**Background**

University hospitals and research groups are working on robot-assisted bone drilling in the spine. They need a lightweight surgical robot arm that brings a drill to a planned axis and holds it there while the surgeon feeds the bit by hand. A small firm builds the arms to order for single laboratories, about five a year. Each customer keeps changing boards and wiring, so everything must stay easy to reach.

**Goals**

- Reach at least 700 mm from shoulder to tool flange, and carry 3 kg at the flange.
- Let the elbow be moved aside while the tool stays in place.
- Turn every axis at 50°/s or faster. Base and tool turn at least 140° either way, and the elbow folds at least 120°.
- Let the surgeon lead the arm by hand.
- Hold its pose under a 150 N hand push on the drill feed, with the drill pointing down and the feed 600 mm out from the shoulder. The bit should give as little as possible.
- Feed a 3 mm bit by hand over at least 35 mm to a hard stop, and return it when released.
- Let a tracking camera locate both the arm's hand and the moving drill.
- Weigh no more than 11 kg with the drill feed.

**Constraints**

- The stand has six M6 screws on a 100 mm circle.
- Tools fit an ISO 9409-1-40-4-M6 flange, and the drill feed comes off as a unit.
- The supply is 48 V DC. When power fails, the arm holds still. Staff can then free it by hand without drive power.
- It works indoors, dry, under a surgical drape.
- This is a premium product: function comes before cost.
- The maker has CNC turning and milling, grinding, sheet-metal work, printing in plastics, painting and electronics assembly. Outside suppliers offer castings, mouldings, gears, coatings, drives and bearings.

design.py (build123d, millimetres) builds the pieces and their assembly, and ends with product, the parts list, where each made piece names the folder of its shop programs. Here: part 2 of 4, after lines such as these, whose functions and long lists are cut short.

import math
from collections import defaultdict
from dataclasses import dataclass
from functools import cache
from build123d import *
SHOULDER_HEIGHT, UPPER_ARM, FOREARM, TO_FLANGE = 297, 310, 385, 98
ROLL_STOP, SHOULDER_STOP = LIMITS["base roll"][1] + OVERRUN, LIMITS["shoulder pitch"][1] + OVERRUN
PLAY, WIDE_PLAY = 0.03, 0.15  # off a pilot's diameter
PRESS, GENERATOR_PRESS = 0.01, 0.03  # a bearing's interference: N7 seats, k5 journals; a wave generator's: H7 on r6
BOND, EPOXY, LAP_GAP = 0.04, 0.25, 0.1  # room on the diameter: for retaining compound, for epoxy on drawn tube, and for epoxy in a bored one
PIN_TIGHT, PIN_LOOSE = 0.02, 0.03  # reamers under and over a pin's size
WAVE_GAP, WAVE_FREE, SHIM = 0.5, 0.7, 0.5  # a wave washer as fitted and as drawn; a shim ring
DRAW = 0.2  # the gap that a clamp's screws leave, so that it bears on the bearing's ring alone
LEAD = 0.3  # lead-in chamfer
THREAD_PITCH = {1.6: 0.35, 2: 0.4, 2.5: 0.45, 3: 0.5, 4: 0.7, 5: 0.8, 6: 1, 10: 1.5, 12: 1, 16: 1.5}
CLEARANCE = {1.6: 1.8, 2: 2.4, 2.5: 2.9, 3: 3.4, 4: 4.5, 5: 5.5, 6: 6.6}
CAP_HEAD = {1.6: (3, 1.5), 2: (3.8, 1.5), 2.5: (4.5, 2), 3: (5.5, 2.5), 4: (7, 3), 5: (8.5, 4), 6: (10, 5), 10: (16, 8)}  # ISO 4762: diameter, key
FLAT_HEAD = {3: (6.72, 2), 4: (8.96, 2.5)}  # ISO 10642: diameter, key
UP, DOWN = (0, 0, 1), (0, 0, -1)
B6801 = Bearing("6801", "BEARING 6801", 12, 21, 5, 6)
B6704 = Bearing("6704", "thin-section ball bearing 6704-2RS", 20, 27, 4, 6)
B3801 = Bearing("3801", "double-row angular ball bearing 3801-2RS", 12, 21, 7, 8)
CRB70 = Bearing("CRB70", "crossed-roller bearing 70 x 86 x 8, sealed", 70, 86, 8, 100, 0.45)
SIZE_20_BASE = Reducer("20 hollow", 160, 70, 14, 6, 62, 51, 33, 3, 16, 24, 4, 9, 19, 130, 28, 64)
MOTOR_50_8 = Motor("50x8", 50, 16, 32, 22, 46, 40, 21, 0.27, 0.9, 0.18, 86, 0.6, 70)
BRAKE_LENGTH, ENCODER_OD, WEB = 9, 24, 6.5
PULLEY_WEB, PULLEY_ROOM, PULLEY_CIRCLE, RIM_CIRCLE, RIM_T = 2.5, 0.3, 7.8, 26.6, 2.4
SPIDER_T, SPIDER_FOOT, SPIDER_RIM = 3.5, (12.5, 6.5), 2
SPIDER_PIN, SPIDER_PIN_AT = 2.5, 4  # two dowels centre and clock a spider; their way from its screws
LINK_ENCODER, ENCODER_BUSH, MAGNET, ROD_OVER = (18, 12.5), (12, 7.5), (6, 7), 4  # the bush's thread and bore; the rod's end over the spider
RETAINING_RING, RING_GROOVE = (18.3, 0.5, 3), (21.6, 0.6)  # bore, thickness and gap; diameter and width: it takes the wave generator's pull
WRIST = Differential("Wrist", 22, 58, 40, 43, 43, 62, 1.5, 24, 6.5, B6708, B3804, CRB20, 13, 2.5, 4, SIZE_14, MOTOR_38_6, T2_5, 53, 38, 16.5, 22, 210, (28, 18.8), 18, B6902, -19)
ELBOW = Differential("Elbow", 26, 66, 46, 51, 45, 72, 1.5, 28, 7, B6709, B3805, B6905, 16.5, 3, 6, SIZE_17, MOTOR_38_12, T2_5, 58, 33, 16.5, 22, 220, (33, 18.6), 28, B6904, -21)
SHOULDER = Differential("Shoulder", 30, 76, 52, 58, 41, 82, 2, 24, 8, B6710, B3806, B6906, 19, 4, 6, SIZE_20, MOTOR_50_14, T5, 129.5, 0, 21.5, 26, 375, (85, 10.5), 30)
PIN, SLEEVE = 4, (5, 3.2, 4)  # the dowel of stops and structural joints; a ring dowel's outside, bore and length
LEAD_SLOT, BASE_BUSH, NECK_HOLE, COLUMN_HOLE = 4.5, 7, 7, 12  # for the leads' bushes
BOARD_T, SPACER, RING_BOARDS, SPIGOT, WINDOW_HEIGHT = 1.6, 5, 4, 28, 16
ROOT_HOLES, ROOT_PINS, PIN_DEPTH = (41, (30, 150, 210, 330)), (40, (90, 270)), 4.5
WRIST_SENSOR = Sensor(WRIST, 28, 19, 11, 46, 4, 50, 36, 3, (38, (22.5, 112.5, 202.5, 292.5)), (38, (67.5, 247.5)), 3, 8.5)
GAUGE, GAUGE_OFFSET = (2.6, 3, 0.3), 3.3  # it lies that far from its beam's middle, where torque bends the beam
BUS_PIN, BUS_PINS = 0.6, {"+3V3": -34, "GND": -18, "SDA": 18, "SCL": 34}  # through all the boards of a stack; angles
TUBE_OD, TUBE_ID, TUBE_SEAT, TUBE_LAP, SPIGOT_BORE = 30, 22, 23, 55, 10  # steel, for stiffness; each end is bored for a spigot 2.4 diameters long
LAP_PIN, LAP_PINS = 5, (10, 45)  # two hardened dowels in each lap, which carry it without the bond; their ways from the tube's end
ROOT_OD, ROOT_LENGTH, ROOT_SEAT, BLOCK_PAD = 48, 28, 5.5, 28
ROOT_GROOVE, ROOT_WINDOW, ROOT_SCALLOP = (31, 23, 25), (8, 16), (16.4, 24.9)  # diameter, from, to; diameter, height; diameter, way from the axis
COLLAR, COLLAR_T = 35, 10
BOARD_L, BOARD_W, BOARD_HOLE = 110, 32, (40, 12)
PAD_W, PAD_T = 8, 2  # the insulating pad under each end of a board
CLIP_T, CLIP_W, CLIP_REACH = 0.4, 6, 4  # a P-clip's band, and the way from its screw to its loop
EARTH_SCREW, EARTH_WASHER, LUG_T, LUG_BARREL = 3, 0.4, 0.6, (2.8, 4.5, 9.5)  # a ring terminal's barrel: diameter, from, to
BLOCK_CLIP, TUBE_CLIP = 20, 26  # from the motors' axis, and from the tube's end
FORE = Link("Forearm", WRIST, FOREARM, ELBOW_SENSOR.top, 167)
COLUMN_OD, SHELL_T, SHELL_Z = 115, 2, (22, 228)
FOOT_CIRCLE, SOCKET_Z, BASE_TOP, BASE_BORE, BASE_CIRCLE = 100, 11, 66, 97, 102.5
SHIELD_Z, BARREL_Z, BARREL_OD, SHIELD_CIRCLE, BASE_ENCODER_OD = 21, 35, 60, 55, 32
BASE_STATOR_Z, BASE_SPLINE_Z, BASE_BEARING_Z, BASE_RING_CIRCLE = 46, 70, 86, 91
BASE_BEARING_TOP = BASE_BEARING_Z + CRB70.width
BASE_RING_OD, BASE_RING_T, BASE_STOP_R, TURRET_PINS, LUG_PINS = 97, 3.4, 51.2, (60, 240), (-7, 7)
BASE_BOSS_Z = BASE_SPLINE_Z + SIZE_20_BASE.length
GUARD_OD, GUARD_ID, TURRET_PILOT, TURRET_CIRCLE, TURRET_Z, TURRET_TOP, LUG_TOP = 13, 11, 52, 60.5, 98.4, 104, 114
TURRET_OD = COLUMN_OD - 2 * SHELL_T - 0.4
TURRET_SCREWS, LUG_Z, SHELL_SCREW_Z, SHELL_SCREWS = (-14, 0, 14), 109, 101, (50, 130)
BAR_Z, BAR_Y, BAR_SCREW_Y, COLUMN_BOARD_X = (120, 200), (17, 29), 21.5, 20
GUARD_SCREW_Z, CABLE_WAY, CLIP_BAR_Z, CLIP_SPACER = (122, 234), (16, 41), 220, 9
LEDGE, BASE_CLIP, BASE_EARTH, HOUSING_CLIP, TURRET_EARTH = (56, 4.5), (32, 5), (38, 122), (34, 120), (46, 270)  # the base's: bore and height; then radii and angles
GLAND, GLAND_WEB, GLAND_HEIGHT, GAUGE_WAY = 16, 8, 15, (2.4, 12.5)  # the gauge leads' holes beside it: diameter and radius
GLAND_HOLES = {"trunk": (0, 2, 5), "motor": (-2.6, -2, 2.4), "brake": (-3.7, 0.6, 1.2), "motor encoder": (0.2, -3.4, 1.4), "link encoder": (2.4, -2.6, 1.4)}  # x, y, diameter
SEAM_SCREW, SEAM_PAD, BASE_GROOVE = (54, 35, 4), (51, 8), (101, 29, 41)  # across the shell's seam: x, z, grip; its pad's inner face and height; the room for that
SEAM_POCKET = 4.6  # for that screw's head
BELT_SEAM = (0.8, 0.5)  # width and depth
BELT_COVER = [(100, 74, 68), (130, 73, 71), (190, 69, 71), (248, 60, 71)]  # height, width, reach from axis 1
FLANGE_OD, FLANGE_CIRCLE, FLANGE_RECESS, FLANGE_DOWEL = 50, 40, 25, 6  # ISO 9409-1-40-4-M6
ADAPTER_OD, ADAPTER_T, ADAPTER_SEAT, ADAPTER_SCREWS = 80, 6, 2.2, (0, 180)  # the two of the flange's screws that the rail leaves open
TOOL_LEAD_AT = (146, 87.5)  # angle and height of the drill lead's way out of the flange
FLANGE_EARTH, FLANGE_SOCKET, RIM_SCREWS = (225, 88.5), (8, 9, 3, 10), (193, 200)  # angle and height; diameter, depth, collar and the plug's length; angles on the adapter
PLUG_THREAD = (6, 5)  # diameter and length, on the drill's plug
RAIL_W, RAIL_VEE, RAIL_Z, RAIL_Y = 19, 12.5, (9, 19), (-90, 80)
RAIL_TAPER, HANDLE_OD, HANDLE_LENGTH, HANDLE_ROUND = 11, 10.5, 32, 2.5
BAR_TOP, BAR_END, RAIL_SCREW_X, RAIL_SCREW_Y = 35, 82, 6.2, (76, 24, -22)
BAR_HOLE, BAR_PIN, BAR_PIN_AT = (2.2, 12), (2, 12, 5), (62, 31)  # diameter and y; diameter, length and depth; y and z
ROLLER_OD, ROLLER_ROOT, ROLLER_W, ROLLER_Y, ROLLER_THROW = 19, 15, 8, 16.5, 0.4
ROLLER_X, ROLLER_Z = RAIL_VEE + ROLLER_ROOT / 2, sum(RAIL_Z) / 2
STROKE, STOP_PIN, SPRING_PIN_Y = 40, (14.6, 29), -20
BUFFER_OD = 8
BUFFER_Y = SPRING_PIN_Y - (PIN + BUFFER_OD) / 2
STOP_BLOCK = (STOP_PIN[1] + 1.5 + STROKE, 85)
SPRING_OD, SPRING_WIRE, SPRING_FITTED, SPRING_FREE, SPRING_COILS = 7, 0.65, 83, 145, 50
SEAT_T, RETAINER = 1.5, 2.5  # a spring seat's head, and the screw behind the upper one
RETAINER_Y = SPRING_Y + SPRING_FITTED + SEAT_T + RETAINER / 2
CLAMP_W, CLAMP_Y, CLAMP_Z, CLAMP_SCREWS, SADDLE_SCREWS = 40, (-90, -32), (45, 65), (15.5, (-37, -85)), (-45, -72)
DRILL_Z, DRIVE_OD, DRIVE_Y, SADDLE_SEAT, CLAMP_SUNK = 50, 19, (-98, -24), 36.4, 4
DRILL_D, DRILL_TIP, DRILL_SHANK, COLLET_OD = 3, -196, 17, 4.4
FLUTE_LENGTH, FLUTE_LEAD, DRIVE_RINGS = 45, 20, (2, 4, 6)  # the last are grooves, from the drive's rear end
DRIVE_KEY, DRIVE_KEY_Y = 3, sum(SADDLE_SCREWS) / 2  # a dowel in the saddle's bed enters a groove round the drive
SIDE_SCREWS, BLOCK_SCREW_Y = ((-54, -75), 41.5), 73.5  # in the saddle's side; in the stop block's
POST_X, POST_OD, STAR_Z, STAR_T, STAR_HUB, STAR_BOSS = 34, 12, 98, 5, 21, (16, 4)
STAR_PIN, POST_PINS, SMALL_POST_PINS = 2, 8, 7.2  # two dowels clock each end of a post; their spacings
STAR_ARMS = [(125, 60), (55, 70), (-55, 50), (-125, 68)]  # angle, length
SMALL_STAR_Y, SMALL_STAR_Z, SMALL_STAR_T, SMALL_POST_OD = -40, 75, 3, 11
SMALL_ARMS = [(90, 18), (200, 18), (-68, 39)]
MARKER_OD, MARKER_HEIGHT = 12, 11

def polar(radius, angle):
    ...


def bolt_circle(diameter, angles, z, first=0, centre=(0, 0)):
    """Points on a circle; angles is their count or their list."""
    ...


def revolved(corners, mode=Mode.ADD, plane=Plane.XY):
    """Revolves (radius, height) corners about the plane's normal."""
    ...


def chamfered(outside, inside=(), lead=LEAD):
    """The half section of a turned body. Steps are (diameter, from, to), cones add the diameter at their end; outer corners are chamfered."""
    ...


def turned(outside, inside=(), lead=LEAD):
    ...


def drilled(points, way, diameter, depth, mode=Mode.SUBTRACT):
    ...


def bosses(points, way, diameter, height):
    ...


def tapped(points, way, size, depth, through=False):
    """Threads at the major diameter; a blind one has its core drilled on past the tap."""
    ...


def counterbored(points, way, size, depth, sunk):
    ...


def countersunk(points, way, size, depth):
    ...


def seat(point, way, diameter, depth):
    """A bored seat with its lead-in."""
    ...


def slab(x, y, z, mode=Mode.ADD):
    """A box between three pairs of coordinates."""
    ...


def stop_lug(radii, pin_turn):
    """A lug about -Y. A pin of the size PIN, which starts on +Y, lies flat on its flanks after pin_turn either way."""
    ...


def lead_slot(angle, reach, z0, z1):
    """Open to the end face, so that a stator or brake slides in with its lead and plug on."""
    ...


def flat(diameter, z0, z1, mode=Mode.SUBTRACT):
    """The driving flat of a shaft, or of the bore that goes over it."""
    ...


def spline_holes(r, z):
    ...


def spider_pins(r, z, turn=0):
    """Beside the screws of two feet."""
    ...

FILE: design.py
def pulley_teeth(b):
    """The grooves of a T profile, from z = 0 up; their roots are round."""
    r, centre = b.tip / 2, b.tip / 2 - b.groove_depth + b.groove_r
    reach = math.hypot(r - centre, b.groove_w / 2)
    angle = math.degrees(math.atan2(b.groove_w / 2, r - centre) + math.acos(b.groove_r / reach))
    foot = Vector(centre, 0) + Vector(*polar(b.groove_r, angle))
    top = foot + (Vector(r, b.groove_w / 2) - foot) * 1.1
    with BuildSketch() as groove:
        with BuildLine():
            ThreePointArc(foot, (centre - b.groove_r, 0), (foot.X, -foot.Y))
            Polyline(foot, top, (top.X, -top.Y), (foot.X, -foot.Y))
        make_face()
    with PolarLocations(0, b.teeth, 180 / b.teeth):
        add(Solid.extrude(groove.face(), (0, 0, b.width + 2 * PULLEY_ROOM)), mode=Mode.SUBTRACT)


@cache
def make_input_pulley(b):
    """A cup over the cover's bearing, with a windowed web below z = 0."""
    top = b.width + 2 * PULLEY_ROOM
    with BuildPart() as pulley:
        turned([(b.flange, -PULLEY_WEB, 0), (b.tip, 0, top)], [(3.6, -PULLEY_WEB, -1), (B3801.bore + PLAY, -1, 0), (27, 0, top)], lead=0.2)
        pulley_teeth(b)
        drilled(bolt_circle(PULLEY_CIRCLE, 3, -1), DOWN, CLEARANCE[2], 2)
        drilled(bolt_circle(20, 6, 0, 30), DOWN, 5.8, PULLEY_WEB)
    return pulley.part


@cache
def make_motor_pulley(b):
    """A dish that opens outward."""
    top = b.width + 2 * PULLEY_ROOM
    with BuildPart() as pulley:
        turned([(b.flange, -PULLEY_WEB, 0), (b.tip, 0, top)], [(B6801.bore + PLAY, -PULLEY_WEB, 1 - PULLEY_WEB), (3.6, 1 - PULLEY_WEB, 0), (23, 0, top)], lead=0.2)
        pulley_teeth(b)
        drilled(bolt_circle(PULLEY_CIRCLE, 3, 0), DOWN, CLEARANCE[2], PULLEY_WEB - 1)
        tapped(bolt_circle(RIM_CIRCLE, 6, top), DOWN, 1.6, 4)
    return pulley.part


@cache
def make_pulley_rim(b):
    """The motor pulley's outer flange."""
    with BuildPart() as rim:
        turned([(23 - PLAY, -1, 0), (b.flange, 0, RIM_T)], [(21, -1, 0.4), (21, 0.4, RIM_T, 22)], lead=0.2)
        counterbored(bolt_circle(RIM_CIRCLE, 6, RIM_T), DOWN, 1.6, RIM_T, 1.6)
    return rim.part


def idler_height(j):
    return round(j.belt0 + (j.belt.width - j.belt.idler.width) / 2 - j.cheek1, 1)


def idler_seat(j):
    """Where the idler's screw bears; the large post takes the head in a counterbore."""
    return idler_height(j) + j.belt.idler.width + (-6.2 if j is SHOULDER else 0.5)


@cache
def make_idler_post(j):
    """Eccentric: a spanner on its hexagon tensions the belt, and holds it while the screw is tightened."""
    b, height = j.belt.idler, idler_height(j)
    with BuildPart() as post:
        turned([(b.bore + 0.8, 0, height - 1), (b.bore + 2, height - 1, height), (b.journal, height, height + b.width)])
        with BuildSketch():
            Circle(b.bore)
            RegularPolygon(b.bore / 2, 6, major_radius=False, mode=Mode.SUBTRACT)
        extrude(amount=height - 1, mode=Mode.SUBTRACT)
        drilled([(j.belt.throw, 0, 0)], UP, CLEARANCE[j.belt.idler_screw], height + b.width)
        if j is SHOULDER:
            drilled([(j.belt.throw, 0, idler_seat(j))], UP, CAP_HEAD[j.belt.idler_screw][0] + 0.5, b.width)
    return post.part


@cache
def make_spider(j):
    """The three-legged bracket over the input pulley, for the link encoder, which its rim centres."""
    r, top, (width, depth), hub = j.reducer, j.spider_height, SPIDER_FOOT, 12
    with BuildPart() as spider:
        with BuildSketch(Plane.XY.offset(top)) as plate:
            Circle(hub)
            with PolarLocations(0, 3):
                RectangleRounded((r.circle + depth) / 2, width, 3, align=(Align.MIN, Align.CENTER))
            fillet([v for v in plate.vertices() if abs(math.hypot(v.X, v.Y) - hub) < 0.01], 7)
        extrude(amount=-SPIDER_T)
        with BuildSketch():
            with PolarLocations(r.circle / 2, 3):
                RectangleRounded(depth, width, 3)
        extrude(amount=top - SPIDER_T)
        bosses([(0, 0, top)], UP, LINK_ENCODER[0] + 4, SPIDER_RIM)
        seat((0, 0, top + SPIDER_RIM), DOWN, LINK_ENCODER[0] + PLAY, SPIDER_RIM)
        tapped([(0, 0, top)], DOWN, ENCODER_BUSH[0], SPIDER_T, through=True)  # M12 x 1 encoder bush
        drilled(bolt_circle(r.circle, 3, 0), UP, CLEARANCE[2.5], top)
        drilled(spider_pins(r, 0), UP, SPIDER_PIN + PIN_LOOSE, 3.4)
    return spider.part


# ---------------------------------------------------------------- links
def root_base(link):
    """The fitting's foot, square to the joint's axis, while the fitting's Z is the tube's."""
    return Plane.XY.rotated((link.slant, 0, 0))


def root_section():
    top = ROOT_LENGTH + TUBE_LAP
    return chamfered([(ROOT_OD, -5, 6), (ROOT_OD, 6, 10, 40), (40, 10, ROOT_GROOVE[1], 38), (35, ROOT_GROOVE[1], ROOT_LENGTH), (TUBE_SEAT - LAP_GAP, ROOT_LENGTH, top)], [(SPIGOT_BORE, -5, top)])


def groove(diameter, z0, z1):
    revolved([(diameter / 2, z0), (diameter, z0), (diameter, z1), (diameter / 2, z1)], Mode.SUBTRACT)


@cache
def make_root_fitting(link):
    base = root_base(link)
    normal = base.z_dir
    with BuildPart() as fitting:
        revolved(root_section())
        groove(*ROOT_GROOVE)
        split(bisect_by=base)
        seat((0, 0, 0), normal, SPIGOT, 2.5)
        with BuildSketch(base.offset(ROOT_SEAT)):
            for angle in ROOT_HOLES[1]:
                with PolarLocations(ROOT_SCALLOP[1], 1, angle):
                    Circle(ROOT_SCALLOP[0] / 2)
        extrude(amount=ROOT_LENGTH, mode=Mode.SUBTRACT)
        drilled([base.from_local_coords(p) for p in bolt_circle(*ROOT_HOLES, 0)], normal, CLEARANCE[4], ROOT_SEAT)
        drilled([base.from_local_coords(p) for p in bolt_circle(*ROOT_PINS, 0)], normal, PIN + PIN_LOOSE, PIN_DEPTH)
        drilled([(0, -TUBE_OD / 2, ROOT_LENGTH + at) for at in LAP_PINS], (0, 1, 0), LAP_PIN - PIN_TIGHT, TUBE_OD)
        drilled([(0, 0, ROOT_WINDOW[1])], (1, 0, 0), ROOT_WINDOW[0], ROOT_OD)
    return fitting.part


@cache
def make_tube(link):
    depth = TUBE_LAP + 1
    with BuildPart() as tube:
        turned([(TUBE_OD, 0, link.tube)], [(TUBE_SEAT, 0, depth), (TUBE_ID, depth, link.tube - depth), (TUBE_SEAT, link.tube - depth, link.tube)])
        drilled([(0, -TUBE_OD / 2, z) for at in LAP_PINS for z in (at, link.tube - at)], (0, 1, 0), LAP_PIN - PIN_TIGHT, TUBE_OD)
        if link is FORE:  # for the trunk's clip
            tapped([(-TUBE_OD / 2, 0, TUBE_CLIP)], (1, 0, 0), 2.5, 4, through=True)
    return tube.part


@cache
def make_board_collar():
    """Bonded round the tube; a board is screwed to each of its four sides."""
    with BuildPart() as collar:
        with BuildSketch():
            RectangleRounded(COLLAR, COLLAR, 3)
        extrude(amount=COLLAR_T / 2, both=True)
        seat((0, 0, COLLAR_T / 2), DOWN, TUBE_OD + EPOXY, COLLAR_T)
        for angle in range(0, 360, 90):
            x, y = polar(1, angle)
            tapped([(x * COLLAR / 2 + y * BOARD_HOLE[1], y * COLLAR / 2 - x * BOARD_HOLE[1], 0)], (-x, -y, 0), 2.5, 5)
    return collar.part


def board_holes(z):
    return [(side * BOARD_HOLE[0], side * BOARD_HOLE[1], z) for side in (1, -1)]


@cache
def make_link_board():
    """The outline that power, supply and logic boards share."""
    with BuildPart() as board:
        with BuildSketch():
            RectangleRounded(BOARD_L, BOARD_W, 2)
        extrude(amount=BOARD_T)
        drilled(board_holes(0), UP, 2.7, BOARD_T)
    return board.part


@cache
def make_board_pad():
    """Lies under a board's end, and keeps its copper off the metal."""
    with BuildPart() as pad:
        with BuildSketch():
            RectangleRounded(PAD_W, BOARD_W, 1)
        extrude(amount=PAD_T)
        drilled([(0, BOARD_HOLE[1], 0)], UP, CLEARANCE[2.5], PAD_T)
    return pad.part


def bus_pins(s, z):
    return bolt_circle(s.board - 4, list(BUS_PINS.values()), z)


@cache
def make_ring_board(s):
    with BuildPart() as board:
        with BuildSketch():
            Circle(s.board / 2)
            Circle(s.cage / 2 + 0.5, mode=Mode.SUBTRACT)
        extrude(amount=BOARD_T)
        drilled(bolt_circle(s.board_circle, 2, 0), UP, 2.2, BOARD_T)
        drilled(bus_pins(s, 0), UP, BUS_PIN + 0.1, BOARD_T)
    return board.part


# ---------------------------------------------------------------- base and column, at their heights over the floor
def base_section():
    return chamfered([(COLUMN_OD, 0, SHELL_Z[0] - 1), (108, SHELL_Z[0] - 1, BASE_TOP)], [(0, 0, 2), (LEDGE[0], 2, LEDGE[1]), (88, LEDGE[1], SHELL_Z[0] - 2), (BASE_BORE, SHELL_Z[0] - 2, BASE_TOP)], lead=0.5)


@cache
def make_base():
    """A ledge round its floor takes the trunk's clip and the earth point."""
    with BuildPart() as base:
        revolved(base_section())
        groove(*BASE_GROOVE)
        for place, size in ((BASE_CLIP, 2.5), (BASE_EARTH, EARTH_SCREW)):
            tapped([(*polar(*place), 0)], UP, size, LEDGE[1], through=True)
        tapped(bolt_circle(FOOT_CIRCLE, 6, 0), UP, 6, 12)  # to the stand
        tapped(bolt_circle(BASE_CIRCLE, 8, BASE_TOP, 22.5), DOWN, 3, 7)
        drilled([(0, COLUMN_OD / 2, SOCKET_Z)], (0, -1, 0), 16.5, 1.5)
        tapped([(0, COLUMN_OD / 2, SOCKET_Z)], (0, -1, 0), 12, 16, through=True)  # M12 x 1 socket
    return base.part


BASE_LEADS, BASE_SLOT = (BASE_STATOR_Z + 3, BARREL_Z + 5), 180  # heights of the stator's and the brake's lead; their slot's angle
SHIELD_LEADS = [(29.5, 2.2, 20), (SHIELD_Z + 2, 2.2, -20)]  # motor encoder, link encoder


@cache
def make_gear_housing():
    """Axis 1: the motor's barrel below, the circular spline and the crossed-roller bearing above."""
    r, m, stator1, top = SIZE_20_BASE, MOTOR_50_8, BASE_STATOR_Z + MOTOR_50_8.length, BASE_BEARING_TOP - DRAW
    with BuildPart() as housing:
        turned([(BARREL_OD, BARREL_Z, BASE_TOP - 4), (BASE_BORE - WIDE_PLAY, BASE_TOP - 4, BASE_TOP), (108, BASE_TOP, BASE_TOP + 4), (96, BASE_TOP + 4, top)],
               [(m.od + BOND, BARREL_Z, stator1), (m.gap + 4, stator1, stator1 + 1), (B6704.seat, stator1 + 1, stator1 + 5), (B6704.od - 2.5, stator1 + 5, BASE_SPLINE_Z - 1.5),
                (r.cup + 2, BASE_SPLINE_Z - 1.5, BASE_SPLINE_Z), (r.od + PLAY, BASE_SPLINE_Z, BASE_SPLINE_Z + 1.5), (CRB70.od - 4, BASE_SPLINE_Z + 1.5, BASE_BEARING_Z), (CRB70.seat, BASE_BEARING_Z, top)])
        drilled(bolt_circle(BASE_CIRCLE, 8, BASE_TOP, 22.5), UP, CLEARANCE[3], 4)
        tapped(spline_holes(r, BASE_SPLINE_Z), DOWN, 3, 5)
        tapped(bolt_circle(BASE_RING_CIRCLE, 8, top), DOWN, 2.5, 6)
        tapped([*bolt_circle(SHIELD_CIRCLE, 4, BARREL_Z, 45), (*polar(*HOUSING_CLIP), BASE_TOP - 4)], UP, 2.5, 5)
        drilled([(0, 0, z) for z in BASE_LEADS], (*polar(1, BASE_SLOT), 0), BASE_BUSH, BARREL_OD)  # these leads flex, so their bushes are held all round
        lead_slot(BASE_SLOT, BARREL_OD, BARREL_Z, BASE_LEADS[0])
    return housing.part


@cache
def make_end_shield():
    """Closes axis 1's motor from below, with its brake, its lower bearing and both encoders."""
    m, top = MOTOR_50_8, BARREL_Z + 1.5
    with BuildPart() as shield:
        turned([(36, SHIELD_Z, BARREL_Z - 4), (BARREL_OD + 1, BARREL_Z - 4, BARREL_Z), (m.od + BOND - PLAY, BARREL_Z, top)],
               [(BASE_ENCODER_OD + BOND, SHIELD_Z, SHIELD_Z + 3.5), (B6704.od - 2.5, SHIELD_Z + 3.5, 26 - WAVE_GAP), (B6704.sliding_seat, 26 - WAVE_GAP, 30), (BASE_ENCODER_OD + BOND, 30, top)])
        drilled(bolt_circle(SHIELD_CIRCLE, 4, BARREL_Z, 45), DOWN, CLEARANCE[2.5], 4)
        tapped(bolt_circle(m.brake_circle, 3, top, 90), DOWN, 2, top - BARREL_Z + 4, through=True)
        for z, diameter, angle in SHIELD_LEADS:
            drilled([(0, 0, z)], (*polar(1, angle), 0), diameter, BARREL_OD)
    return shield.part


@cache
def make_hollow_shaft():
    m, r = MOTOR_50_8, SIZE_20_BASE
    stator1, top = BASE_STATOR_Z + m.length, BASE_SPLINE_Z + r.rim
    with BuildPart() as shaft:
        turned([(B6704.journal, 26, 30), (m.brake_shaft - BOND, 30, BASE_STATOR_Z), (m.shaft - BOND, BASE_STATOR_Z, stator1 - 2), (m.shaft + 2, stator1 - 2, stator1), (22, stator1, stator1 + 1),
                (B6704.journal, stator1 + 1, BASE_SPLINE_Z), (r.shaft + GENERATOR_PRESS, BASE_SPLINE_Z, top)], [(GUARD_OD + 1, 26, top)])
        flat(m.brake_shaft, 30, BASE_STATOR_Z)
        flat(r.shaft, BASE_SPLINE_Z, top)
    return shaft.part


@cache
def make_cable_guard():
    """Keeps the cables off the motor's shaft, centres the flexspline, and turns axis 1's link encoder."""
    head, top = BASE_BOSS_Z - SIZE_20_BASE.boss_t, BASE_BOSS_Z + 6
    with BuildPart() as guard:
        turned([(GUARD_OD - BOND, SHIELD_Z - 1, head), (SIZE_20_BASE.pilot - PLAY, head, top)], [(GUARD_ID, SHIELD_Z - 1, top)])
    return guard.part


@cache
def make_base_sensor():
    """Axis 1's torque sensor: a hub on the flexspline, four spokes, and a rim in the crossed-roller bearing."""
    r, z, top = SIZE_20_BASE, BASE_BOSS_Z, BASE_BEARING_TOP - DRAW
    with BuildPart() as sensor:
        turned([(CRB70.bore + 5, z, BASE_BEARING_Z), (CRB70.journal, BASE_BEARING_Z, top)], [(r.pilot, z, z + 6), (TURRET_PILOT, z + 6, top)])
        with BuildSketch(Plane.XY.offset(z)):
            for angle in range(0, 360, 90):
                with BuildLine(mode=Mode.PRIVATE) as middle:
                    CenterArc((0, 0), 21, angle + 19, 52)
                SlotArc(middle.wire(), 8)
        extrude(amount=6, mode=Mode.SUBTRACT)
        tapped(bolt_circle(r.boss_circle, r.boss_count, z), UP, r.boss_screw, 6, through=True)
        tapped(bolt_circle(TURRET_CIRCLE, 6, z, 30), UP, 4, top - z, through=True)
        drilled(bolt_circle(TURRET_CIRCLE, TURRET_PINS, z), UP, PIN + PIN_LOOSE, top - z)
    return sensor.part


@cache
def make_base_ring():
    """Clamps the crossed rollers' outer ring. Its lug meets the turret's stop pin."""
    with BuildPart() as ring:
        with BuildSketch(Plane.XY.offset(BASE_BEARING_TOP)) as outline:
            Circle(BASE_RING_OD / 2)
            Polygon(*stop_lug((BASE_RING_OD / 2 - 5, 2 * BASE_STOP_R), ROLL_STOP), align=None)
            Circle(BASE_STOP_R + 3, mode=Mode.INTERSECT)
            fillet([v for v in outline.vertices() if v.Y < -1 and math.hypot(v.X, v.Y) < BASE_RING_OD / 2 + 0.01], 2.1)
            Circle(CRB70.od / 2 - 2, mode=Mode.SUBTRACT)
        extrude(amount=BASE_RING_T)
        counterbored(bolt_circle(BASE_RING_CIRCLE, 8, BASE_BEARING_TOP + BASE_RING_T), DOWN, 2.5, BASE_RING_T, 2.2)
    return ring.part


def turret_section():
    z = BASE_BEARING_TOP
    return chamfered([(TURRET_PILOT - WIDE_PLAY, z - 2, z), (CRB70.bore + 5, z, TURRET_Z), (TURRET_OD, TURRET_Z, TURRET_TOP), (100, TURRET_TOP, LUG_TOP)],
                     [(30, z - 2, TURRET_TOP - GLAND_WEB), (GLAND, TURRET_TOP - GLAND_WEB, TURRET_TOP), (60, TURRET_TOP, LUG_TOP)])


@cache
def make_turret():
    """The column's floor, with a lug for each of the shoulder's cheeks, and an M16 x 1.5 thread for the cables' gland."""
    x = SHOULDER.cheek0
    with BuildPart() as turret:
        revolved(turret_section())
        with BuildSketch(Plane.XY.offset(TURRET_TOP)):
            Circle(TURRET_OD)
            with Locations((x - 5, 0), (5 - x, 0)):
                RectangleRounded(10, 40, 2, mode=Mode.SUBTRACT)
        extrude(amount=LUG_TOP - TURRET_TOP, mode=Mode.SUBTRACT)
        counterbored(bolt_circle(TURRET_CIRCLE, 6, TURRET_TOP, 30), DOWN, 4, TURRET_TOP - BASE_BEARING_TOP, 4.2)
        tapped(bolt_circle(WRIST_SENSOR.board_circle, 2, TURRET_TOP), DOWN, 2, 5)
        tapped([(*polar(*TURRET_EARTH), TURRET_TOP)], DOWN, EARTH_SCREW, TURRET_TOP - TURRET_Z, through=True)
        drilled(bolt_circle(2 * GAUGE_WAY[1], 2, TURRET_TOP), DOWN, GAUGE_WAY[0], GLAND_WEB)
        drilled([*bolt_circle(TURRET_CIRCLE, TURRET_PINS, TURRET_TOP), (0, BASE_STOP_R, TURRET_TOP)], DOWN, PIN - PIN_TIGHT, TURRET_TOP - BASE_BEARING_TOP)
        for side in (1, -1):
            tapped([(side * x, y, LUG_Z) for y in TURRET_SCREWS], (-side, 0, 0), 4, 10, through=True)
            drilled([(side * x, y, LUG_Z) for y in LUG_PINS], (-side, 0, 0), PIN - PIN_TIGHT, 10)
        for angle in (*SHELL_SCREWS, *(a + 180 for a in SHELL_SCREWS)):
            tapped([(*polar(TURRET_OD / 2, angle), SHELL_SCREW_Z)], (*polar(-1, angle), 0), 3, 7)
    return turret.part


def bar_holes():
    return [side * COLUMN_BOARD_X + u * BOARD_HOLE[1] for side in (1, -1) for u in (1, -1)]


@cache
def make_board_bar():
    """Ties the shoulder's cheeks together and carries the column's boards, or the trunk's clip."""
    x = SHOULDER.cheek0
    with BuildPart() as bar:
        slab((-x, x), BAR_Y, (-4, 4))
        tapped([(u, BAR_Y[1], 0) for u in bar_holes()], (0, -1, 0), 2.5, 5)
        for side in (1, -1):
            tapped([(side * x, BAR_SCREW_Y, 0)], (-side, 0, 0), 3, 7)
    return bar.part


@cache
def make_column_shell():
    """Half of the white column, open toward the belts."""
    r, (z0, z1) = COLUMN_OD / 2, SHELL_Z
    with BuildPart() as shell:
        with BuildSketch(Plane.XZ) as wall:
            Polygon((r - SHELL_T, z0), (r, z0), (r, z1), (0, z1), (0, z1 - SHELL_T), (r - SHELL_T, z1 - SHELL_T), align=None)
            fillet([v for v in wall.vertices() if abs(v.X - r) < 0.01 and v.Y > z1 - 1], 4)
            fillet([v for v in wall.vertices() if abs(v.X - r + SHELL_T) < 0.01 and v.Y > z1 - 3], 2)
        revolve(axis=Axis.Z, revolution_arc=180)
        slab((-r, r), (-1, 0.15), (0, z1), Mode.SUBTRACT)
        for side in (1, -1):
            slab((side * (SHOULDER.cheek0 - 0.5), side * r), (0, 27.5), (TURRET_TOP, z1), Mode.SUBTRACT)
        drilled([(side * CABLE_WAY[0], CABLE_WAY[1], z1) for side in (1, -1)], DOWN, COLUMN_HOLE, SHELL_T + 1)  # cable ways, a vent and the release button's seat
        for side in (1, -1):  # open to the seam, so that the shell goes on over the leads
            slab((side * CABLE_WAY[0] - 3, side * CABLE_WAY[0] + 3), (0, CABLE_WAY[1]), (z1 - SHELL_T - 1, z1), Mode.SUBTRACT)
        for angle in SHELL_SCREWS:
            countersunk([(*polar(r, angle), SHELL_SCREW_Z)], (*polar(-1, angle), 0), 3, 4)
        (x, z, grip), (face, height) = SEAM_SCREW, SEAM_PAD
        with BuildSketch(Plane.XY.offset(z - height / 2)):
            Circle(r - SHELL_T / 2)
            Rectangle(2 * r, r, align=(Align.CENTER, Align.MIN), mode=Mode.INTERSECT)
            Rectangle(2 * face, 2 * r, mode=Mode.SUBTRACT)
        extrude(amount=height)
        with BuildSketch(Plane.XZ.offset(-grip)):  # the head's pocket is open to the side, so that no skin runs out over it
            SlotCenterPoint((r, z), (x, z), SEAM_POCKET)
        extrude(amount=-r, mode=Mode.SUBTRACT)
        drilled([(x, 0, z)], (0, 1, 0), 2.5, grip)
        drilled([(-x, 0, z)], (0, 1, 0), 1.6, 8)  # for the other half's screw
    return shell.part


@cache
def make_belt_cover():
    """The yellow panel over a shoulder belt, on the column's +X side; open at the top."""
    with BuildPart() as cover:
        for wall, mode in ((0, Mode.ADD), (BELT_SEAM[1], Mode.ADD), (SHELL_T, Mode.SUBTRACT)):
            for k, (z, width, reach) in enumerate(BELT_COVER):
                with BuildSketch(Plane.XY.offset(z + wall * (k in (0, len(BELT_COVER) - 1)))):
                    RectangleRounded(2 * (reach - wall), width - 2 * wall, 14 - wall)
            loft(mode=mode)
            if not wall:  # the seam down its middle
                slab((0, 80), (-BELT_SEAM[0] / 2, BELT_SEAM[0] / 2), (0, 300), Mode.SUBTRACT)
        slab((-80, SHOULDER.cheek0), (-50, 50), (0, 300), Mode.SUBTRACT)
        drilled([(0, 0, 0)], UP, COLUMN_OD + 0.6, SHELL_Z[1] + 0.5)
        slab((0, SHOULDER.cheek1 + 0.5), (-50, 50), (SHELL_Z[1], 300), Mode.SUBTRACT)
        bosses([(SHOULDER.cheek1, 0, z) for z in GUARD_SCREW_Z], (1, 0, 0), 10, 21.4)
        counterbored([(75, 0, z) for z in GUARD_SCREW_Z], (-1, 0, 0), 3, 30, 75 - SHOULDER.cheek1 - 5)
    return cover.part


# ---------------------------------------------------------------- flange and drill slide (Z out of the flange, Y up the rail)
@cache
def make_tool_flange():
    s = WRIST_SENSOR
    with BuildPart() as flange:
        turned([(FLANGE_OD, s.top, TO_FLANGE)], [(SPIGOT, s.top, s.top + 2.5), (s.bore, s.top + 2.5, TO_FLANGE - 5), (FLANGE_RECESS, TO_FLANGE - 5, TO_FLANGE)], lead=0.5)
        counterbored(bolt_circle(*s.holes, TO_FLANGE), DOWN, s.screw, TO_FLANGE - s.top, TO_FLANGE - s.top - 6)
        tapped(bolt_circle(FLANGE_CIRCLE, 4, TO_FLANGE), DOWN, 6, 9.5)
        drilled(bolt_circle(FLANGE_CIRCLE, [-45], TO_FLANGE), DOWN, FLANGE_DOWEL, 7)
        drilled(bolt_circle(*s.pins, s.top), UP, s.pin + PIN_LOOSE, PIN_DEPTH)
        drilled([(0, 0, TOOL_LEAD_AT[1])], (*polar(1, TOOL_LEAD_AT[0]), 0), LEAD_SLOT, FLANGE_OD)
        tapped([(*polar(FLANGE_OD / 2, FLANGE_EARTH[0]), FLANGE_EARTH[1])], (*polar(-1, FLANGE_EARTH[0]), 0), EARTH_SCREW, 6)
        drilled([(*polar(FLANGE_OD / 2, TOOL_LEAD_AT[0]), TOOL_LEAD_AT[1])], (*polar(-1, TOOL_LEAD_AT[0]), 0), FLANGE_SOCKET[0] + BOND, FLANGE_SOCKET[1] + 0.5)
    return flange.part


def roller_places(z, throw=0):
    return [(u * ROLLER_X, v * (ROLLER_Y + throw), z) for u in (1, -1) for v in (1, -1)]


def post_pins(spacing, centre, z):
    return bolt_circle(spacing, 2, z, 90, centre)

@cache
def make_adapter():
    with BuildPart() as adapter:
        turned([(FLANGE_RECESS - PLAY, -3, 0), (ADAPTER_OD, 0, ADAPTER_T)], lead=0.5)
        counterbored(bolt_circle(FLANGE_CIRCLE, ADAPTER_SCREWS, ADAPTER_T), DOWN, 6, ADAPTER_T, ADAPTER_T - ADAPTER_SEAT)
        drilled(bolt_circle(FLANGE_CIRCLE, [-45], 0), UP, FLANGE_DOWEL + 0.1, 3.5)
        tapped(roller_places(ADAPTER_T, ROLLER_THROW), DOWN, 5, ADAPTER_T, through=True)
        countersunk([(POST_X, 0, 0)], UP, 4, ADAPTER_T)
        drilled(post_pins(POST_PINS, (POST_X, 0), ADAPTER_T), DOWN, STAR_PIN + PIN_LOOSE, 3.4)
        drilled([(*STOP_PIN, ADAPTER_T)], DOWN, 3 - PIN_TIGHT, ADAPTER_T)
        drilled([(0, SPRING_PIN_Y, ADAPTER_T)], DOWN, PIN - PIN_TIGHT, ADAPTER_T)
        for angle in RIM_SCREWS:
            tapped([(*polar(ADAPTER_OD / 2, angle), ADAPTER_T / 2)], (*polar(-1, angle), 0), 2, 5)
    return adapter.part


@cache
def make_roller_stud():
    """Eccentric, with a hexagon: it sets the roller against the rail."""
    with BuildPart() as stud:
        turned([(8 - PLAY, 0.1, ROLLER_W), (11, ROLLER_W, ROLLER_W + 0.5), (14, ROLLER_W + 0.5, ROLLER_W + 5)])
        with BuildSketch():
            RegularPolygon(12.5 / 2, 6, major_radius=False)
        extrude(amount=20, mode=Mode.INTERSECT)
        drilled([(0, ROLLER_THROW, 0)], UP, 5.3, 20)
    return stud.part


def rail_screws(z):
    return [(side * RAIL_SCREW_X, y, z) for y in RAIL_SCREW_Y for side in (1, -1)]


@cache
def make_rail():
    """Runs on its two vee edges between the rollers. A buffer at the slot's lower end is the slide's upper stop."""
    half, rise = RAIL_W / 2, RAIL_VEE - RAIL_W / 2
    side = [(half, RAIL_Z[0]), (half, ROLLER_Z - rise), (RAIL_VEE - 0.5, ROLLER_Z - 0.5), (RAIL_VEE - 0.5, ROLLER_Z + 0.5), (half, ROLLER_Z + rise), (half, RAIL_Z[1])]
    with BuildPart() as rail:
        with BuildSketch(Plane.XZ.offset(-RAIL_Y[1])):
            Polygon(*side, *[(-x, z) for x, z in side[::-1]], align=None)
        extrude(amount=RAIL_Y[1] - RAIL_Y[0])
        with BuildSketch(Plane.XY.offset(RAIL_Z[0])):
            SlotCenterPoint((0, (BUFFER_Y + SPRING_PIN_Y + STROKE + 1) / 2), (0, BUFFER_Y), PIN + 0.4)
            with Locations((0, BUFFER_Y)):
                Circle(BUFFER_OD / 2 - 0.04)
            for x in (1, -1):
                Polygon((x * HANDLE_OD / 2, RAIL_Y[0]), (x * RAIL_VEE, RAIL_Y[0]), (x * RAIL_VEE, RAIL_Y[0] + RAIL_TAPER), align=None)
        extrude(amount=10, both=True, mode=Mode.SUBTRACT)
        tapped([*rail_screws(RAIL_Z[1]), (0, RETAINER_Y, RAIL_Z[1])], DOWN, 2.5, 10, through=True)
        tapped([(0, RAIL_Y[0], ROLLER_Z)], (0, 1, 0), 5, 10)
        tapped([(0, RAIL_Y[1], ROLLER_Z)], (0, -1, 0), 3, 6)
    return rail.part


@cache
def make_slide_bar():
    """Lies on the rail; the return spring goes into its channel from the open upper end."""
    with BuildPart() as bar:
        slab((-RAIL_W / 2, RAIL_W / 2), (CLAMP_Y[0] + 12, BAR_END), (RAIL_Z[1], BAR_TOP))
        with BuildSketch(Plane.XY.offset(RAIL_Z[1])):
            with Locations((0, BUFFER_Y - BUFFER_OD / 2)):
                RectangleRounded(SPRING_OD + 0.5, 2 * BAR_END, 3.2, align=(Align.CENTER, Align.MIN))
        extrude(amount=SPRING_OD + 0.5, mode=Mode.SUBTRACT)
        counterbored([*rail_screws(BAR_TOP), (0, RETAINER_Y, BAR_TOP)], DOWN, 2.5, BAR_TOP - RAIL_Z[1], 2.5)
        tapped([(0, y, BAR_TOP) for y in SADDLE_SCREWS], DOWN, 4, 9)
        drilled([(RAIL_SCREW_X, BAR_HOLE[1], BAR_TOP)], DOWN, BAR_HOLE[0], 5)
        drilled([(-RAIL_W / 2, *BAR_PIN_AT)], (1, 0, 0), BAR_PIN[0] - PIN_TIGHT, BAR_PIN[2] + 0.5)
    return bar.part


@cache
def make_stop_block():
    """Caps the rail, and meets the stop pin at full depth."""
    with BuildPart() as block:
        with BuildSketch(Plane.XY.offset(RAIL_Z[0])):
            with Locations((0, STOP_BLOCK[0])):
                RectangleRounded(2 * (STOP_PIN[0] + 1.4), STOP_BLOCK[1] - STOP_BLOCK[0], 0.5, align=(Align.CENTER, Align.MIN))
            with Locations((0, RAIL_Y[1])):
                RectangleRounded(2 * (RAIL_VEE + 0.6), 30, 1.1, align=(Align.CENTER, Align.MAX), mode=Mode.SUBTRACT)
        extrude(amount=RAIL_Z[1] - RAIL_Z[0])
        countersunk([(0, STOP_BLOCK[1], ROLLER_Z)], (0, -1, 0), 3, STOP_BLOCK[1] - RAIL_Y[1])
        tapped([(STOP_PIN[0] + 1.4, BLOCK_SCREW_Y, ROLLER_Z)], (-1, 0, 0), 2, 4, through=True)  # a screw steadies the leg on the rail's edge
    return block.part


def clamp_screws(z):
    return [(side * CLAMP_SCREWS[0], y, z) for y in CLAMP_SCREWS[1] for side in (1, -1)]


def side_screws(x):
    return [(x, y, SIDE_SCREWS[1]) for y in SIDE_SCREWS[0]]


@cache
def make_saddle():
    """Straddles the slide bar and beds the drill drive."""
    low, (y0, y1), top = RAIL_Z[1] + 2, CLAMP_Y, CLAMP_Z[0]
    with BuildPart() as saddle:
        with BuildSketch(Plane.YZ) as side:
            Polygon((y1, low), (y1, top), (y0, top), (y0, top - 6), (y0 + 12, top - 6), (y0 + 12, low), align=None)
            fillet(side.vertices().sort_by_distance((y0 + 12, low, 0))[0], 10)
        extrude(amount=CLAMP_W / 2, both=True)
        slab((-RAIL_W / 2 - 0.1, RAIL_W / 2 + 0.1), CLAMP_Y, (low, BAR_TOP), Mode.SUBTRACT)
        drilled([(0, y0, DRILL_Z)], (0, 1, 0), DRIVE_OD, y1 - y0)
        for x, y, _ in clamp_screws(top):
            tapped([(x, y, top)], DOWN, 3, 6, through=y < y0 + 12)
        drilled([(0, y, BAR_TOP) for y in SADDLE_SCREWS], UP, CLEARANCE[4], 10)
        drilled([(0, y, SADDLE_SEAT) for y in SADDLE_SCREWS], UP, 7.5, 10)
        drilled([(0, DRIVE_KEY_Y, BAR_TOP)], UP, DRIVE_KEY - PIN_TIGHT, 10)
        drilled(side_screws(CLAMP_W / 2), (-1, 0, 0), CAP_HEAD[2][0] + 0.5, 2)
        tapped(side_screws(CLAMP_W / 2 - 2), (-1, 0, 0), 2, 5)
    return saddle.part


@cache
def make_clamp_cap():
    """Four screws draw it over a gap onto the drill drive."""
    z0, z1 = CLAMP_Z[0] + 0.5, CLAMP_Z[1]
    with BuildPart() as cap:
        with BuildSketch(Plane.XY.offset(z0)):
            with Locations((0, sum(CLAMP_Y) / 2)):
                RectangleRounded(CLAMP_W, CLAMP_Y[1] - CLAMP_Y[0], 1.5)
        extrude(amount=z1 - z0)
        drilled([(0, CLAMP_Y[0], DRILL_Z)], (0, 1, 0), DRIVE_OD, CLAMP_Y[1] - CLAMP_Y[0])
        slab((-DRIVE_OD / 2, DRIVE_OD / 2), CLAMP_Y, (z0, DRILL_Z), Mode.SUBTRACT)
        counterbored(clamp_screws(z1), DOWN, 3, z1 - z0, CLAMP_SUNK)
        tapped([(0, SMALL_STAR_Y, z1)], DOWN, 3, z1 - DRILL_Z - DRIVE_OD / 2 + 0.2, through=True)
        drilled(post_pins(SMALL_POST_PINS, (0, SMALL_STAR_Y), z1), DOWN, STAR_PIN + PIN_LOOSE, 3.4)
    return cap.part


@cache
def make_feed_handle():
    with BuildPart() as handle:
        turned([(HANDLE_OD, 0, HANDLE_LENGTH)], lead=0)
        fillet(handle.edges().sort_by(Axis.Z)[-1], HANDLE_ROUND)
        chamfer(handle.edges().sort_by(Axis.Z)[0], LEAD)
        tapped([(0, 0, 0)], UP, 5, 10)
    return handle.part


POST_LENGTH = STAR_Z - STAR_BOSS[1] - ADAPTER_T


@cache
def make_star_post():
    with BuildPart() as post:
        turned([(POST_OD, 0, POST_LENGTH)])
        for z, way_in in ((0, UP), (POST_LENGTH, DOWN)):
            tapped([(0, 0, z)], way_in, 4, 10)
            drilled(post_pins(POST_PINS, (0, 0), z), way_in, STAR_PIN - PIN_TIGHT, 5.4)
    return post.part


@cache
def make_small_post():
    with BuildPart() as post:
        turned([(SMALL_POST_OD, 0, SMALL_STAR_Z - CLAMP_Z[1])])
        drilled([(0, 0, 0)], UP, CLEARANCE[3], 20)
        drilled(post_pins(SMALL_POST_PINS, (0, 0), 0), UP, STAR_PIN - PIN_TIGHT, 20)
    return post.part


def star(arms, hub, width, eye, thickness, blend, edge=0):
    with BuildSketch() as outline:
        Circle(hub / 2)
        for angle, length in arms:
            with PolarLocations(length / 2, 1, angle):
                Rectangle(length, width)
        fillet([v for v in outline.vertices() if abs(math.hypot(v.X, v.Y) - hub / 2) < 0.01 and abs(v.Y) > 0.01], blend)
        with Locations(*[polar(length, angle) for angle, length in arms]):
            Circle(eye / 2)
        necks = [v for v in outline.vertices() for angle, length in arms if abs(math.dist((v.X, v.Y), polar(length, angle)) - eye / 2) < 0.01 and math.hypot(v.X, v.Y) < length - eye / 4
                 and abs(abs(Vector(v).cross(Vector(*polar(1, angle))).Z) - width / 2) < 0.01]
        fillet(necks, blend)
    plate = extrude(outline.sketch, amount=thickness)
    if edge:
        fillet(plate.edges().filter_by(Axis.Z, reverse=True), edge)
    tapped([(*polar(length, angle), 0) for angle, length in arms], UP, 3, thickness, through=True)


@cache
def make_marker_star():
    """The six distances between its spheres differ by 4 mm or more, so that the tracking camera can tell them apart."""
    with BuildPart() as frame:
        star(STAR_ARMS, STAR_HUB, 6, 9, STAR_T, 5.5, 1.5)
        bosses([(0, 0, 0)], DOWN, *STAR_BOSS)
        counterbored([(0, 0, STAR_T)], DOWN, 4, STAR_T + STAR_BOSS[1], 2)
        drilled(post_pins(POST_PINS, (0, 0), -STAR_BOSS[1]), UP, STAR_PIN + PIN_LOOSE, 3.4)
    return frame.part


@cache
def make_small_star():
    with BuildPart() as frame:
        star(SMALL_ARMS, SMALL_POST_OD + 1, 4, 6, SMALL_STAR_T, 3.2)
        drilled([(0, 0, 0)], UP, CLEARANCE[3], SMALL_STAR_T)
        drilled(post_pins(SMALL_POST_PINS, (0, 0), 0), UP, STAR_PIN + PIN_LOOSE, SMALL_STAR_T)
    return frame.part


@cache
def make_return_spring():
    with BuildPart() as spring:
        turned([(SPRING_OD, 0, SPRING_FITTED)], [(SPRING_OD - 2 * SPRING_WIRE, 0, SPRING_FITTED)], lead=0)
    return spring.part


@cache
def make_spring_seat():
    """Slides in the bar's channel; its spigot stands in the spring's end."""
    with BuildPart() as plunger:
        turned([(SPRING_OD + 0.3, -SEAT_T, 0), (SPRING_OD - 2 * SPRING_WIRE - 0.1, 0, 5)])
    return plunger.part


# ---------------------------------------------------------------- bought parts, to their catalogue sizes
@cache
def make_ring(od, bore, height, lead=LEAD):
    """A bearing ring, washer, spacer, pin or encoder ring."""
    with BuildPart() as ring:
        turned([(od, 0, height)], [(bore, 0, height)], lead)
    return ring.part


@cache
def make_retaining_ring():
    bore, thickness, gap = RETAINING_RING
    with BuildPart() as ring:
        with BuildSketch():
            Circle(RING_GROOVE[0] / 2)
            Circle(bore / 2, mode=Mode.SUBTRACT)
            Rectangle(bore, gap, align=(Align.MIN, Align.CENTER), mode=Mode.SUBTRACT)
        extrude(amount=thickness)
    return ring.part


def key_socket(key, top, depth):
    with BuildSketch(Plane.XY.offset(top)) as hexagon:
        RegularPolygon(key / 2, 6, major_radius=False)
    extrude(hexagon.sketch, amount=-depth, mode=Mode.SUBTRACT)


@cache
def make_cap_screw(size, length):
    head, key = CAP_HEAD[size]
    with BuildPart() as screw:
        turned([(size, -length, 0), (head, 0, size)], lead=0)
        key_socket(key, size, 0.55 * size)
    return screw.part


@cache
def make_flat_screw(size, length):
    head, key = FLAT_HEAD[size]
    with BuildPart() as screw:
        turned([(size, -length, (size - head) / 2), (size, (size - head) / 2, 0, head)], lead=0)
        key_socket(key, 0, 0.4 * size)
    return screw.part


@cache
def make_tapping_screw():
    with BuildPart() as screw:
        turned([(0.4, -9.5, -7.75, 2.2), (2.2, -7.75, 0), (4.2, 0, 1.05), (4.2, 1.05, 1.8, 2.8)], lead=0)
        key_socket(1.5, 1.8, 1)
    return screw.part


@cache
def make_stud(size, length):
    with BuildPart() as stud:
        turned([(size, -length, 0)], lead=0)
        key_socket(size / 2, 0, 0.4 * size)
    return stud.part


@cache
def make_flexspline(r):
    """Its boss stands on z = 0, and the cup opens upward."""
    with BuildPart() as cup:
        turned([(r.boss, 0, 1.7), (r.cup, 1.7, r.length - 0.2)], [(r.pilot, 0, r.boss_t), (r.boss, r.boss_t, r.boss_t - 0.3), (r.cup - 1, r.boss_t - 0.3, r.length - 0.2)], lead=0)
        drilled(bolt_circle(r.boss_circle, r.boss_count, 0), UP, CLEARANCE[r.boss_screw], r.boss_t)
    return cup.part


@cache
def make_circular_spline(r):
    with BuildPart() as ring:
        turned([(r.od, r.length - r.rim, r.length)], [(r.cup + 0.2, r.length - r.rim, r.length)])
        drilled(spline_holes(r, r.length), DOWN, CLEARANCE[3], r.rim)
    return ring.part


@cache
def make_wave_generator(r):
    with BuildPart() as plug:
        turned([(r.cup - 1.2, r.length - r.rim, r.length)], [(r.shaft, r.length - r.rim, r.length)])
        flat(r.shaft + BOND, r.length - r.rim + LEAD, r.length - LEAD, Mode.ADD)
    return plug.part


@cache
def make_stator(m):
    with BuildPart() as stator:
        turned([(m.od, 0, m.length)], [(m.gap + 4, 0, 3), (m.gap, 3, m.length - 3), (m.gap + 4, m.length - 3, m.length)])
    return stator.part


@cache
def make_rotor(m):
    with BuildPart() as rotor:
        turned([(m.gap - 0.8, 2, m.length - 2)], [(m.shaft, 2, m.length - 2)])
    return rotor.part


def linings(m):
    return [(1.3, 2.1), (3.1, 3.9)] if m.twin else [(1.5, 3.5)]


@cache
def make_brake(m):
    """Magnet, springs, armature and counter plate; it bears on its face at the top."""
    bore = m.brake_shaft + 4
    with BuildPart() as brake:
        turned([(m.brake_od, 0, BRAKE_LENGTH)], [(bore + 0.4, 0, BRAKE_LENGTH)])
        for z0, z1 in linings(m):
            drilled([(0, 0, z0 - 0.2)], UP, bore + 7.4, z1 - z0 + 0.4)
        counterbored(bolt_circle(m.brake_circle, 3, 0), UP, 2, BRAKE_LENGTH, 4)
    return brake.part


@cache
def make_brake_disc(m):
    hub = m.brake_shaft + 4
    with BuildPart() as disc:
        turned([(hub, 0.5, 7)], [(m.brake_shaft, 0.5, 7)])
        for z0, z1 in linings(m):
            turned([(hub + 7, z0, z1)], [(hub - 1, z0, z1)], lead=0)
        flat(m.brake_shaft + BOND, 0.5 + LEAD, 7 - LEAD, Mode.ADD)
    return disc.part


@cache
def make_link_encoder():
    """It has no bearing: its chip reads the magnet across 1 mm of air, with 0.75 of room all round."""
    (od, height), (thread, bore), chip = LINK_ENCODER, ENCODER_BUSH, ROD_OVER + 2
    with BuildPart() as body:
        turned([(thread, -SPIDER_T, 0), (od, 0, height)], [(bore, -SPIDER_T, chip), (0, chip, height)], lead=0.6)
    return body.part


@cache
def make_encoder_magnet():
    od, height = MAGNET
    with BuildPart() as cap:
        turned([(od, 1 - height, 1)], [(3 - PIN_TIGHT, 1 - height, 0), (0, 0, 1)])
    return cap.part


def belt_wheels(j):
    """Centre, radius of the belt's toothed side, and the sense in which the belt goes round."""
    return [((0, 0), j.belt.tip / 2, 1), ((j.centres, 0), j.belt.tip / 2, 1), (j.idler, j.belt.idler.od / 2 + j.belt.back * (j.belt.idler_sense < 0), j.belt.idler_sense)]


def belt_path(j, out):
    """For each wheel: where the belt runs on, its middle, and where it runs off, at a distance out from the toothed side."""
    wheels = [(Vector(*c), sense * r + out) for c, r, sense in belt_wheels(j)]
    angles = []
    for (a, ra), (b, rb) in zip(wheels, wheels[1:] + wheels[:1]):
        angles.append(math.degrees(math.atan2((b - a).Y, (b - a).X) - math.acos((ra - rb) / (b - a).length)))
    path = []
    for k, (centre, r) in enumerate(wheels):
        wrap = (angles[k] - angles[k - 1]) % 360 - (360 if r < 0 else 0)
        path.append([centre + Vector(*polar(r, angles[k - 1] + wrap * share)) for share in (0, 0.5, 1)])
    return path


@cache
def make_belt(j):
    with BuildPart() as belt:
        with BuildSketch():
            for out, mode in ((j.belt.back - 0.01, Mode.ADD), (0.01, Mode.SUBTRACT)):
                path = belt_path(j, out)
                with BuildLine():
                    for k, arc in enumerate(path):
                        ThreePointArc(*arc)
                        Line(path[k - 1][2], arc[0])
                make_face(mode=mode)
        extrude(amount=j.belt.width)
    return belt.part


@cache
def make_gauge():
    with BuildPart() as gauge:
        Box(*GAUGE, align=(Align.CENTER, Align.CENTER, Align.MIN))
    return gauge.part


@cache
def make_bush(hole, length):
    """Slit, so that it goes over a lead that is in place; pushed into a hole or slot, it keeps the lead off the edge."""
    with BuildPart() as bush:
        turned([(hole + 0.1, -length, 0), (hole + 1.6, 0, 0.8)], [(hole - (0.8 if hole < 4 else 1.6), -length, 0.8)], lead=0)
    return bush.part


def clip_loop(cable):
    """The middle of a P-clip's loop; its screw is on Z, and the cable runs along Y."""
    return -CLIP_REACH - cable / 2, 0, CLIP_T + cable / 2


@cache
def make_clip(cable):
    x, _, z = clip_loop(cable)
    with BuildPart() as clip:
        with BuildSketch(Plane.XZ):
            with Locations((x, 0)):
                Rectangle(CLIP_W / 2 - x, 2 * CLIP_T, align=(Align.MIN, Align.MIN))
            with Locations((x, z)):
                Circle(z)
                Circle(cable / 2, mode=Mode.SUBTRACT)
        extrude(amount=CLIP_W / 2, both=True)
        drilled([(0, 0, 0)], UP, CLEARANCE[2.5], 2 * CLIP_T)
    return clip.part


@cache
def make_lug():
    """A ring terminal; its lead leaves along X."""
    od, x0, x1 = LUG_BARREL
    with BuildPart() as lug:
        with BuildSketch():
            Circle(3)
            Rectangle(x0 + 1, od - 0.8, align=(Align.MIN, Align.CENTER))
            Circle(EARTH_SCREW / 2 + 0.1, mode=Mode.SUBTRACT)
        extrude(amount=LUG_T)
        bosses([(x0, 0, od / 2 + 0.1)], (1, 0, 0), od, x1 - x0)
        drilled([(x0, 0, od / 2 + 0.1)], (1, 0, 0), od - 0.9, x1 - x0)
    return lug.part


@cache
def make_gland():
    """Body, cap nut and the rubber insert, which the nut squeezes onto each cable, as one piece."""
    with BuildPart() as gland:
        turned([(GLAND, -GLAND_WEB, 0), (GLAND - 1, 0, 5), (19, 5, GLAND_HEIGHT - 2), (19, GLAND_HEIGHT - 2, GLAND_HEIGHT, 15)], [(GUARD_ID, -GLAND_WEB, 7), (0, 7, GLAND_HEIGHT)])
        for z, height in ((0, 3.5), (5, 6)):
            with BuildSketch(Plane.XY.offset(z)):
                RegularPolygon(19 / 2, 6, major_radius=False, rotation=30)
                Circle(GLAND / 2 - 1, mode=Mode.SUBTRACT)
            extrude(amount=height)
        for x, y, diameter in GLAND_HOLES.values():
            drilled([(x, y, 0)], UP, diameter, GLAND_HEIGHT)
    return gland.part


@cache
def make_button():
    with BuildPart() as button:
        turned([(COLUMN_HOLE, -8, 0), (15, 0, 1.5), (8, 1.5, 3)], lead=0.4)
    return button.part


@cache
def make_button_nut():
    with BuildPart() as nut:
        with BuildSketch():
            RegularPolygon(7, 6, major_radius=False)
            Circle(COLUMN_HOLE / 2, mode=Mode.SUBTRACT)
        extrude(amount=2)
    return nut.part


@cache
def make_socket():
    with BuildPart() as socket:
        turned([(12, -14, 0), (16, 0, 2), (13, 2, 9)], [(0, -14, 3), (10, 3, 9)])
    return socket.part


@cache
def make_flange_socket():
    """For the drill's plug; its collar has a tag for the flange's earth."""
    od, depth, collar, _ = FLANGE_SOCKET
    with BuildPart() as socket:
        turned([(od, -depth, 0), (od + 1, 0, collar)], [(0, -depth, -5), (PLUG_THREAD[0], -5, collar)])
    return socket.part


@cache
def make_drill_plug():
    """Its nose stands in the flange's socket. Body and threaded coupling ring are drawn as one piece."""
    od, length = FLANGE_SOCKET[0] + 1, FLANGE_SOCKET[3]
    with BuildPart() as plug:
        turned([(5, -7, -PLUG_THREAD[1]), (PLUG_THREAD[0], -PLUG_THREAD[1], 0), (od, 0, length - 2), (5, length - 2, length)])
    return plug.part


@cache
def make_roller():
    mid, rise = ROLLER_W / 2, (ROLLER_OD - ROLLER_ROOT) / 2
    with BuildPart() as roller:
        turned([(ROLLER_OD, 0, mid - rise), (ROLLER_OD, mid - rise, mid, ROLLER_ROOT), (ROLLER_ROOT, mid, mid + rise, ROLLER_OD), (ROLLER_OD, mid + rise, ROLLER_W)], [(11.8, 0, ROLLER_W)])
    return roller.part


@cache
def make_marker(thread):
    with BuildPart() as marker:
        turned([(3, -thread, 0), (5, 0, 1.5), (3.6, 1.5, MARKER_HEIGHT)], lead=0)
        with Locations((0, 0, MARKER_HEIGHT)):
            Sphere(MARKER_OD / 2)
    return marker.part


@cache
def make_drill_drive():
    length, (groove0, groove1) = DRIVE_Y[1] - DRIVE_Y[0], (DRIVE_KEY_Y - DRIVE_Y[0] + side * (DRIVE_KEY + PIN_LOOSE) / 2 for side in (-1, 1))
    with BuildPart() as drive:
        turned([(12, 0, 4, DRIVE_OD), (DRIVE_OD, 4, length)], [(6.2, 0, 3), (9.2, 3, 20), (0, 20, length)], lead=1)
        groove(DRIVE_OD - 3, groove0, groove1)
        for at in DRIVE_RINGS:
            groove(DRIVE_OD - 1, length - at - 0.8, length - at)
    return drive.part


@cache
def make_drill_spindle():
    with BuildPart() as spindle:
        turned([(6, 0, 3.1), (9, 3.1, 19.9)], [(COLLET_OD, 0, DRILL_SHANK), (0, DRILL_SHANK, 19.9)], lead=0)
    return spindle.part


def make_collet():
    """Four jaws, which the spindle draws shut on the bit."""
    with BuildPart() as collet:
        turned([(COLLET_OD, 0, DRILL_SHANK)], [(DRILL_D - 0.04, 0, DRILL_SHANK)], lead=0)
        with PolarLocations(0, 2, angular_range=180):
            Box(COLLET_OD, 0.4, 2 * (DRILL_SHANK - 4), mode=Mode.SUBTRACT)
    return collet.part


@cache
def make_drill_bit():
    tip = DRILL_TIP - DRIVE_Y[0]
    with BuildPart() as bit:
        turned([(0.4, tip, tip + 3, DRILL_D), (DRILL_D, tip + 3, DRILL_SHANK)], lead=0)
        for side in (1, -1):
            flute = Face(Wire.make_circle(0.35 * DRILL_D, Plane((side * DRILL_D / 2, 0, tip))))
            add(Solid.extrude_linear_with_rotation(flute, (0, 0, tip), (0, 0, FLUTE_LENGTH), 360 * FLUTE_LENGTH / FLUTE_LEAD), mode=Mode.SUBTRACT)
    return bit.part


# ---------------------------------------------------------------- the list of pieces
ALU, GEAR_STEEL, SHAFT_STEEL = "aluminium 7075-T6", "wear steel 450 HB", "alloy steel 42CrMo4"
BRIGHT, BLACK, OLIVE = "aluminium", "#1c1c1c anodised aluminium", "#6b6552 anodised aluminium"
SPEED = {SHOULDER: 60, ELBOW: 90, WRIST: 110}  # degrees a second
SPIDER_TURN = {SHOULDER: 0, ELBOW: 60, WRIST: 0}
LENGTHS = (3, 4, 5, 6, 8, 10, 12, 14, 16, 18, 20, 22, 25, 30, 35, 40, 45, 50, 55)
pieces, makers, places, bodies = {}, {}, defaultdict(list), defaultdict(list, base=[])
joins, joints, couples, drives, stops, cables, order = [], [], [], [], [], [], []


def made(name, maker, *sizes, material=ALU, finish=BRIGHT):
    pieces[name] = {"folder": name.lower().replace(" ", "_").replace(".", "_"), "material": material, "finish": finish}
    makers[name] = (maker, sizes)
    return name


def bought(name, sold_as, maker, *sizes, **facts):
    pieces[name] = {"bought": sold_as, **facts}
    makers[name] = (maker, sizes)
    return name


def steel(grams, finish="steel"):
    return {"material": "steel", "finish": finish, "grams": round(grams, 1)}


def male(size, z0, z1):
    return [{"male": True, "d": size, "pitch": THREAD_PITCH[size], "from": [0, 0, z0], "to": [0, 0, z1]}]


def copy(piece, body, at):
    places[piece].append(at)
    bodies[body].append(name := f"{piece}-{len(places[piece])}")
    return name


def copies(piece):
    maker, sizes = makers[piece]
    return [at * maker(*sizes) for at in places[piece]]


def point(frame, p=(0, 0, 0)):
    return [round(v, 4) for v in (frame * Pos(*p)).position]


def way(frame, v):
    return [round(v, 6) for v in (frame * Pos(*v)).position - frame.position]


def lift(z, x=0, y=0):
    return Pos(x, y, z)


FLIP = Rot(180, 0, 0)
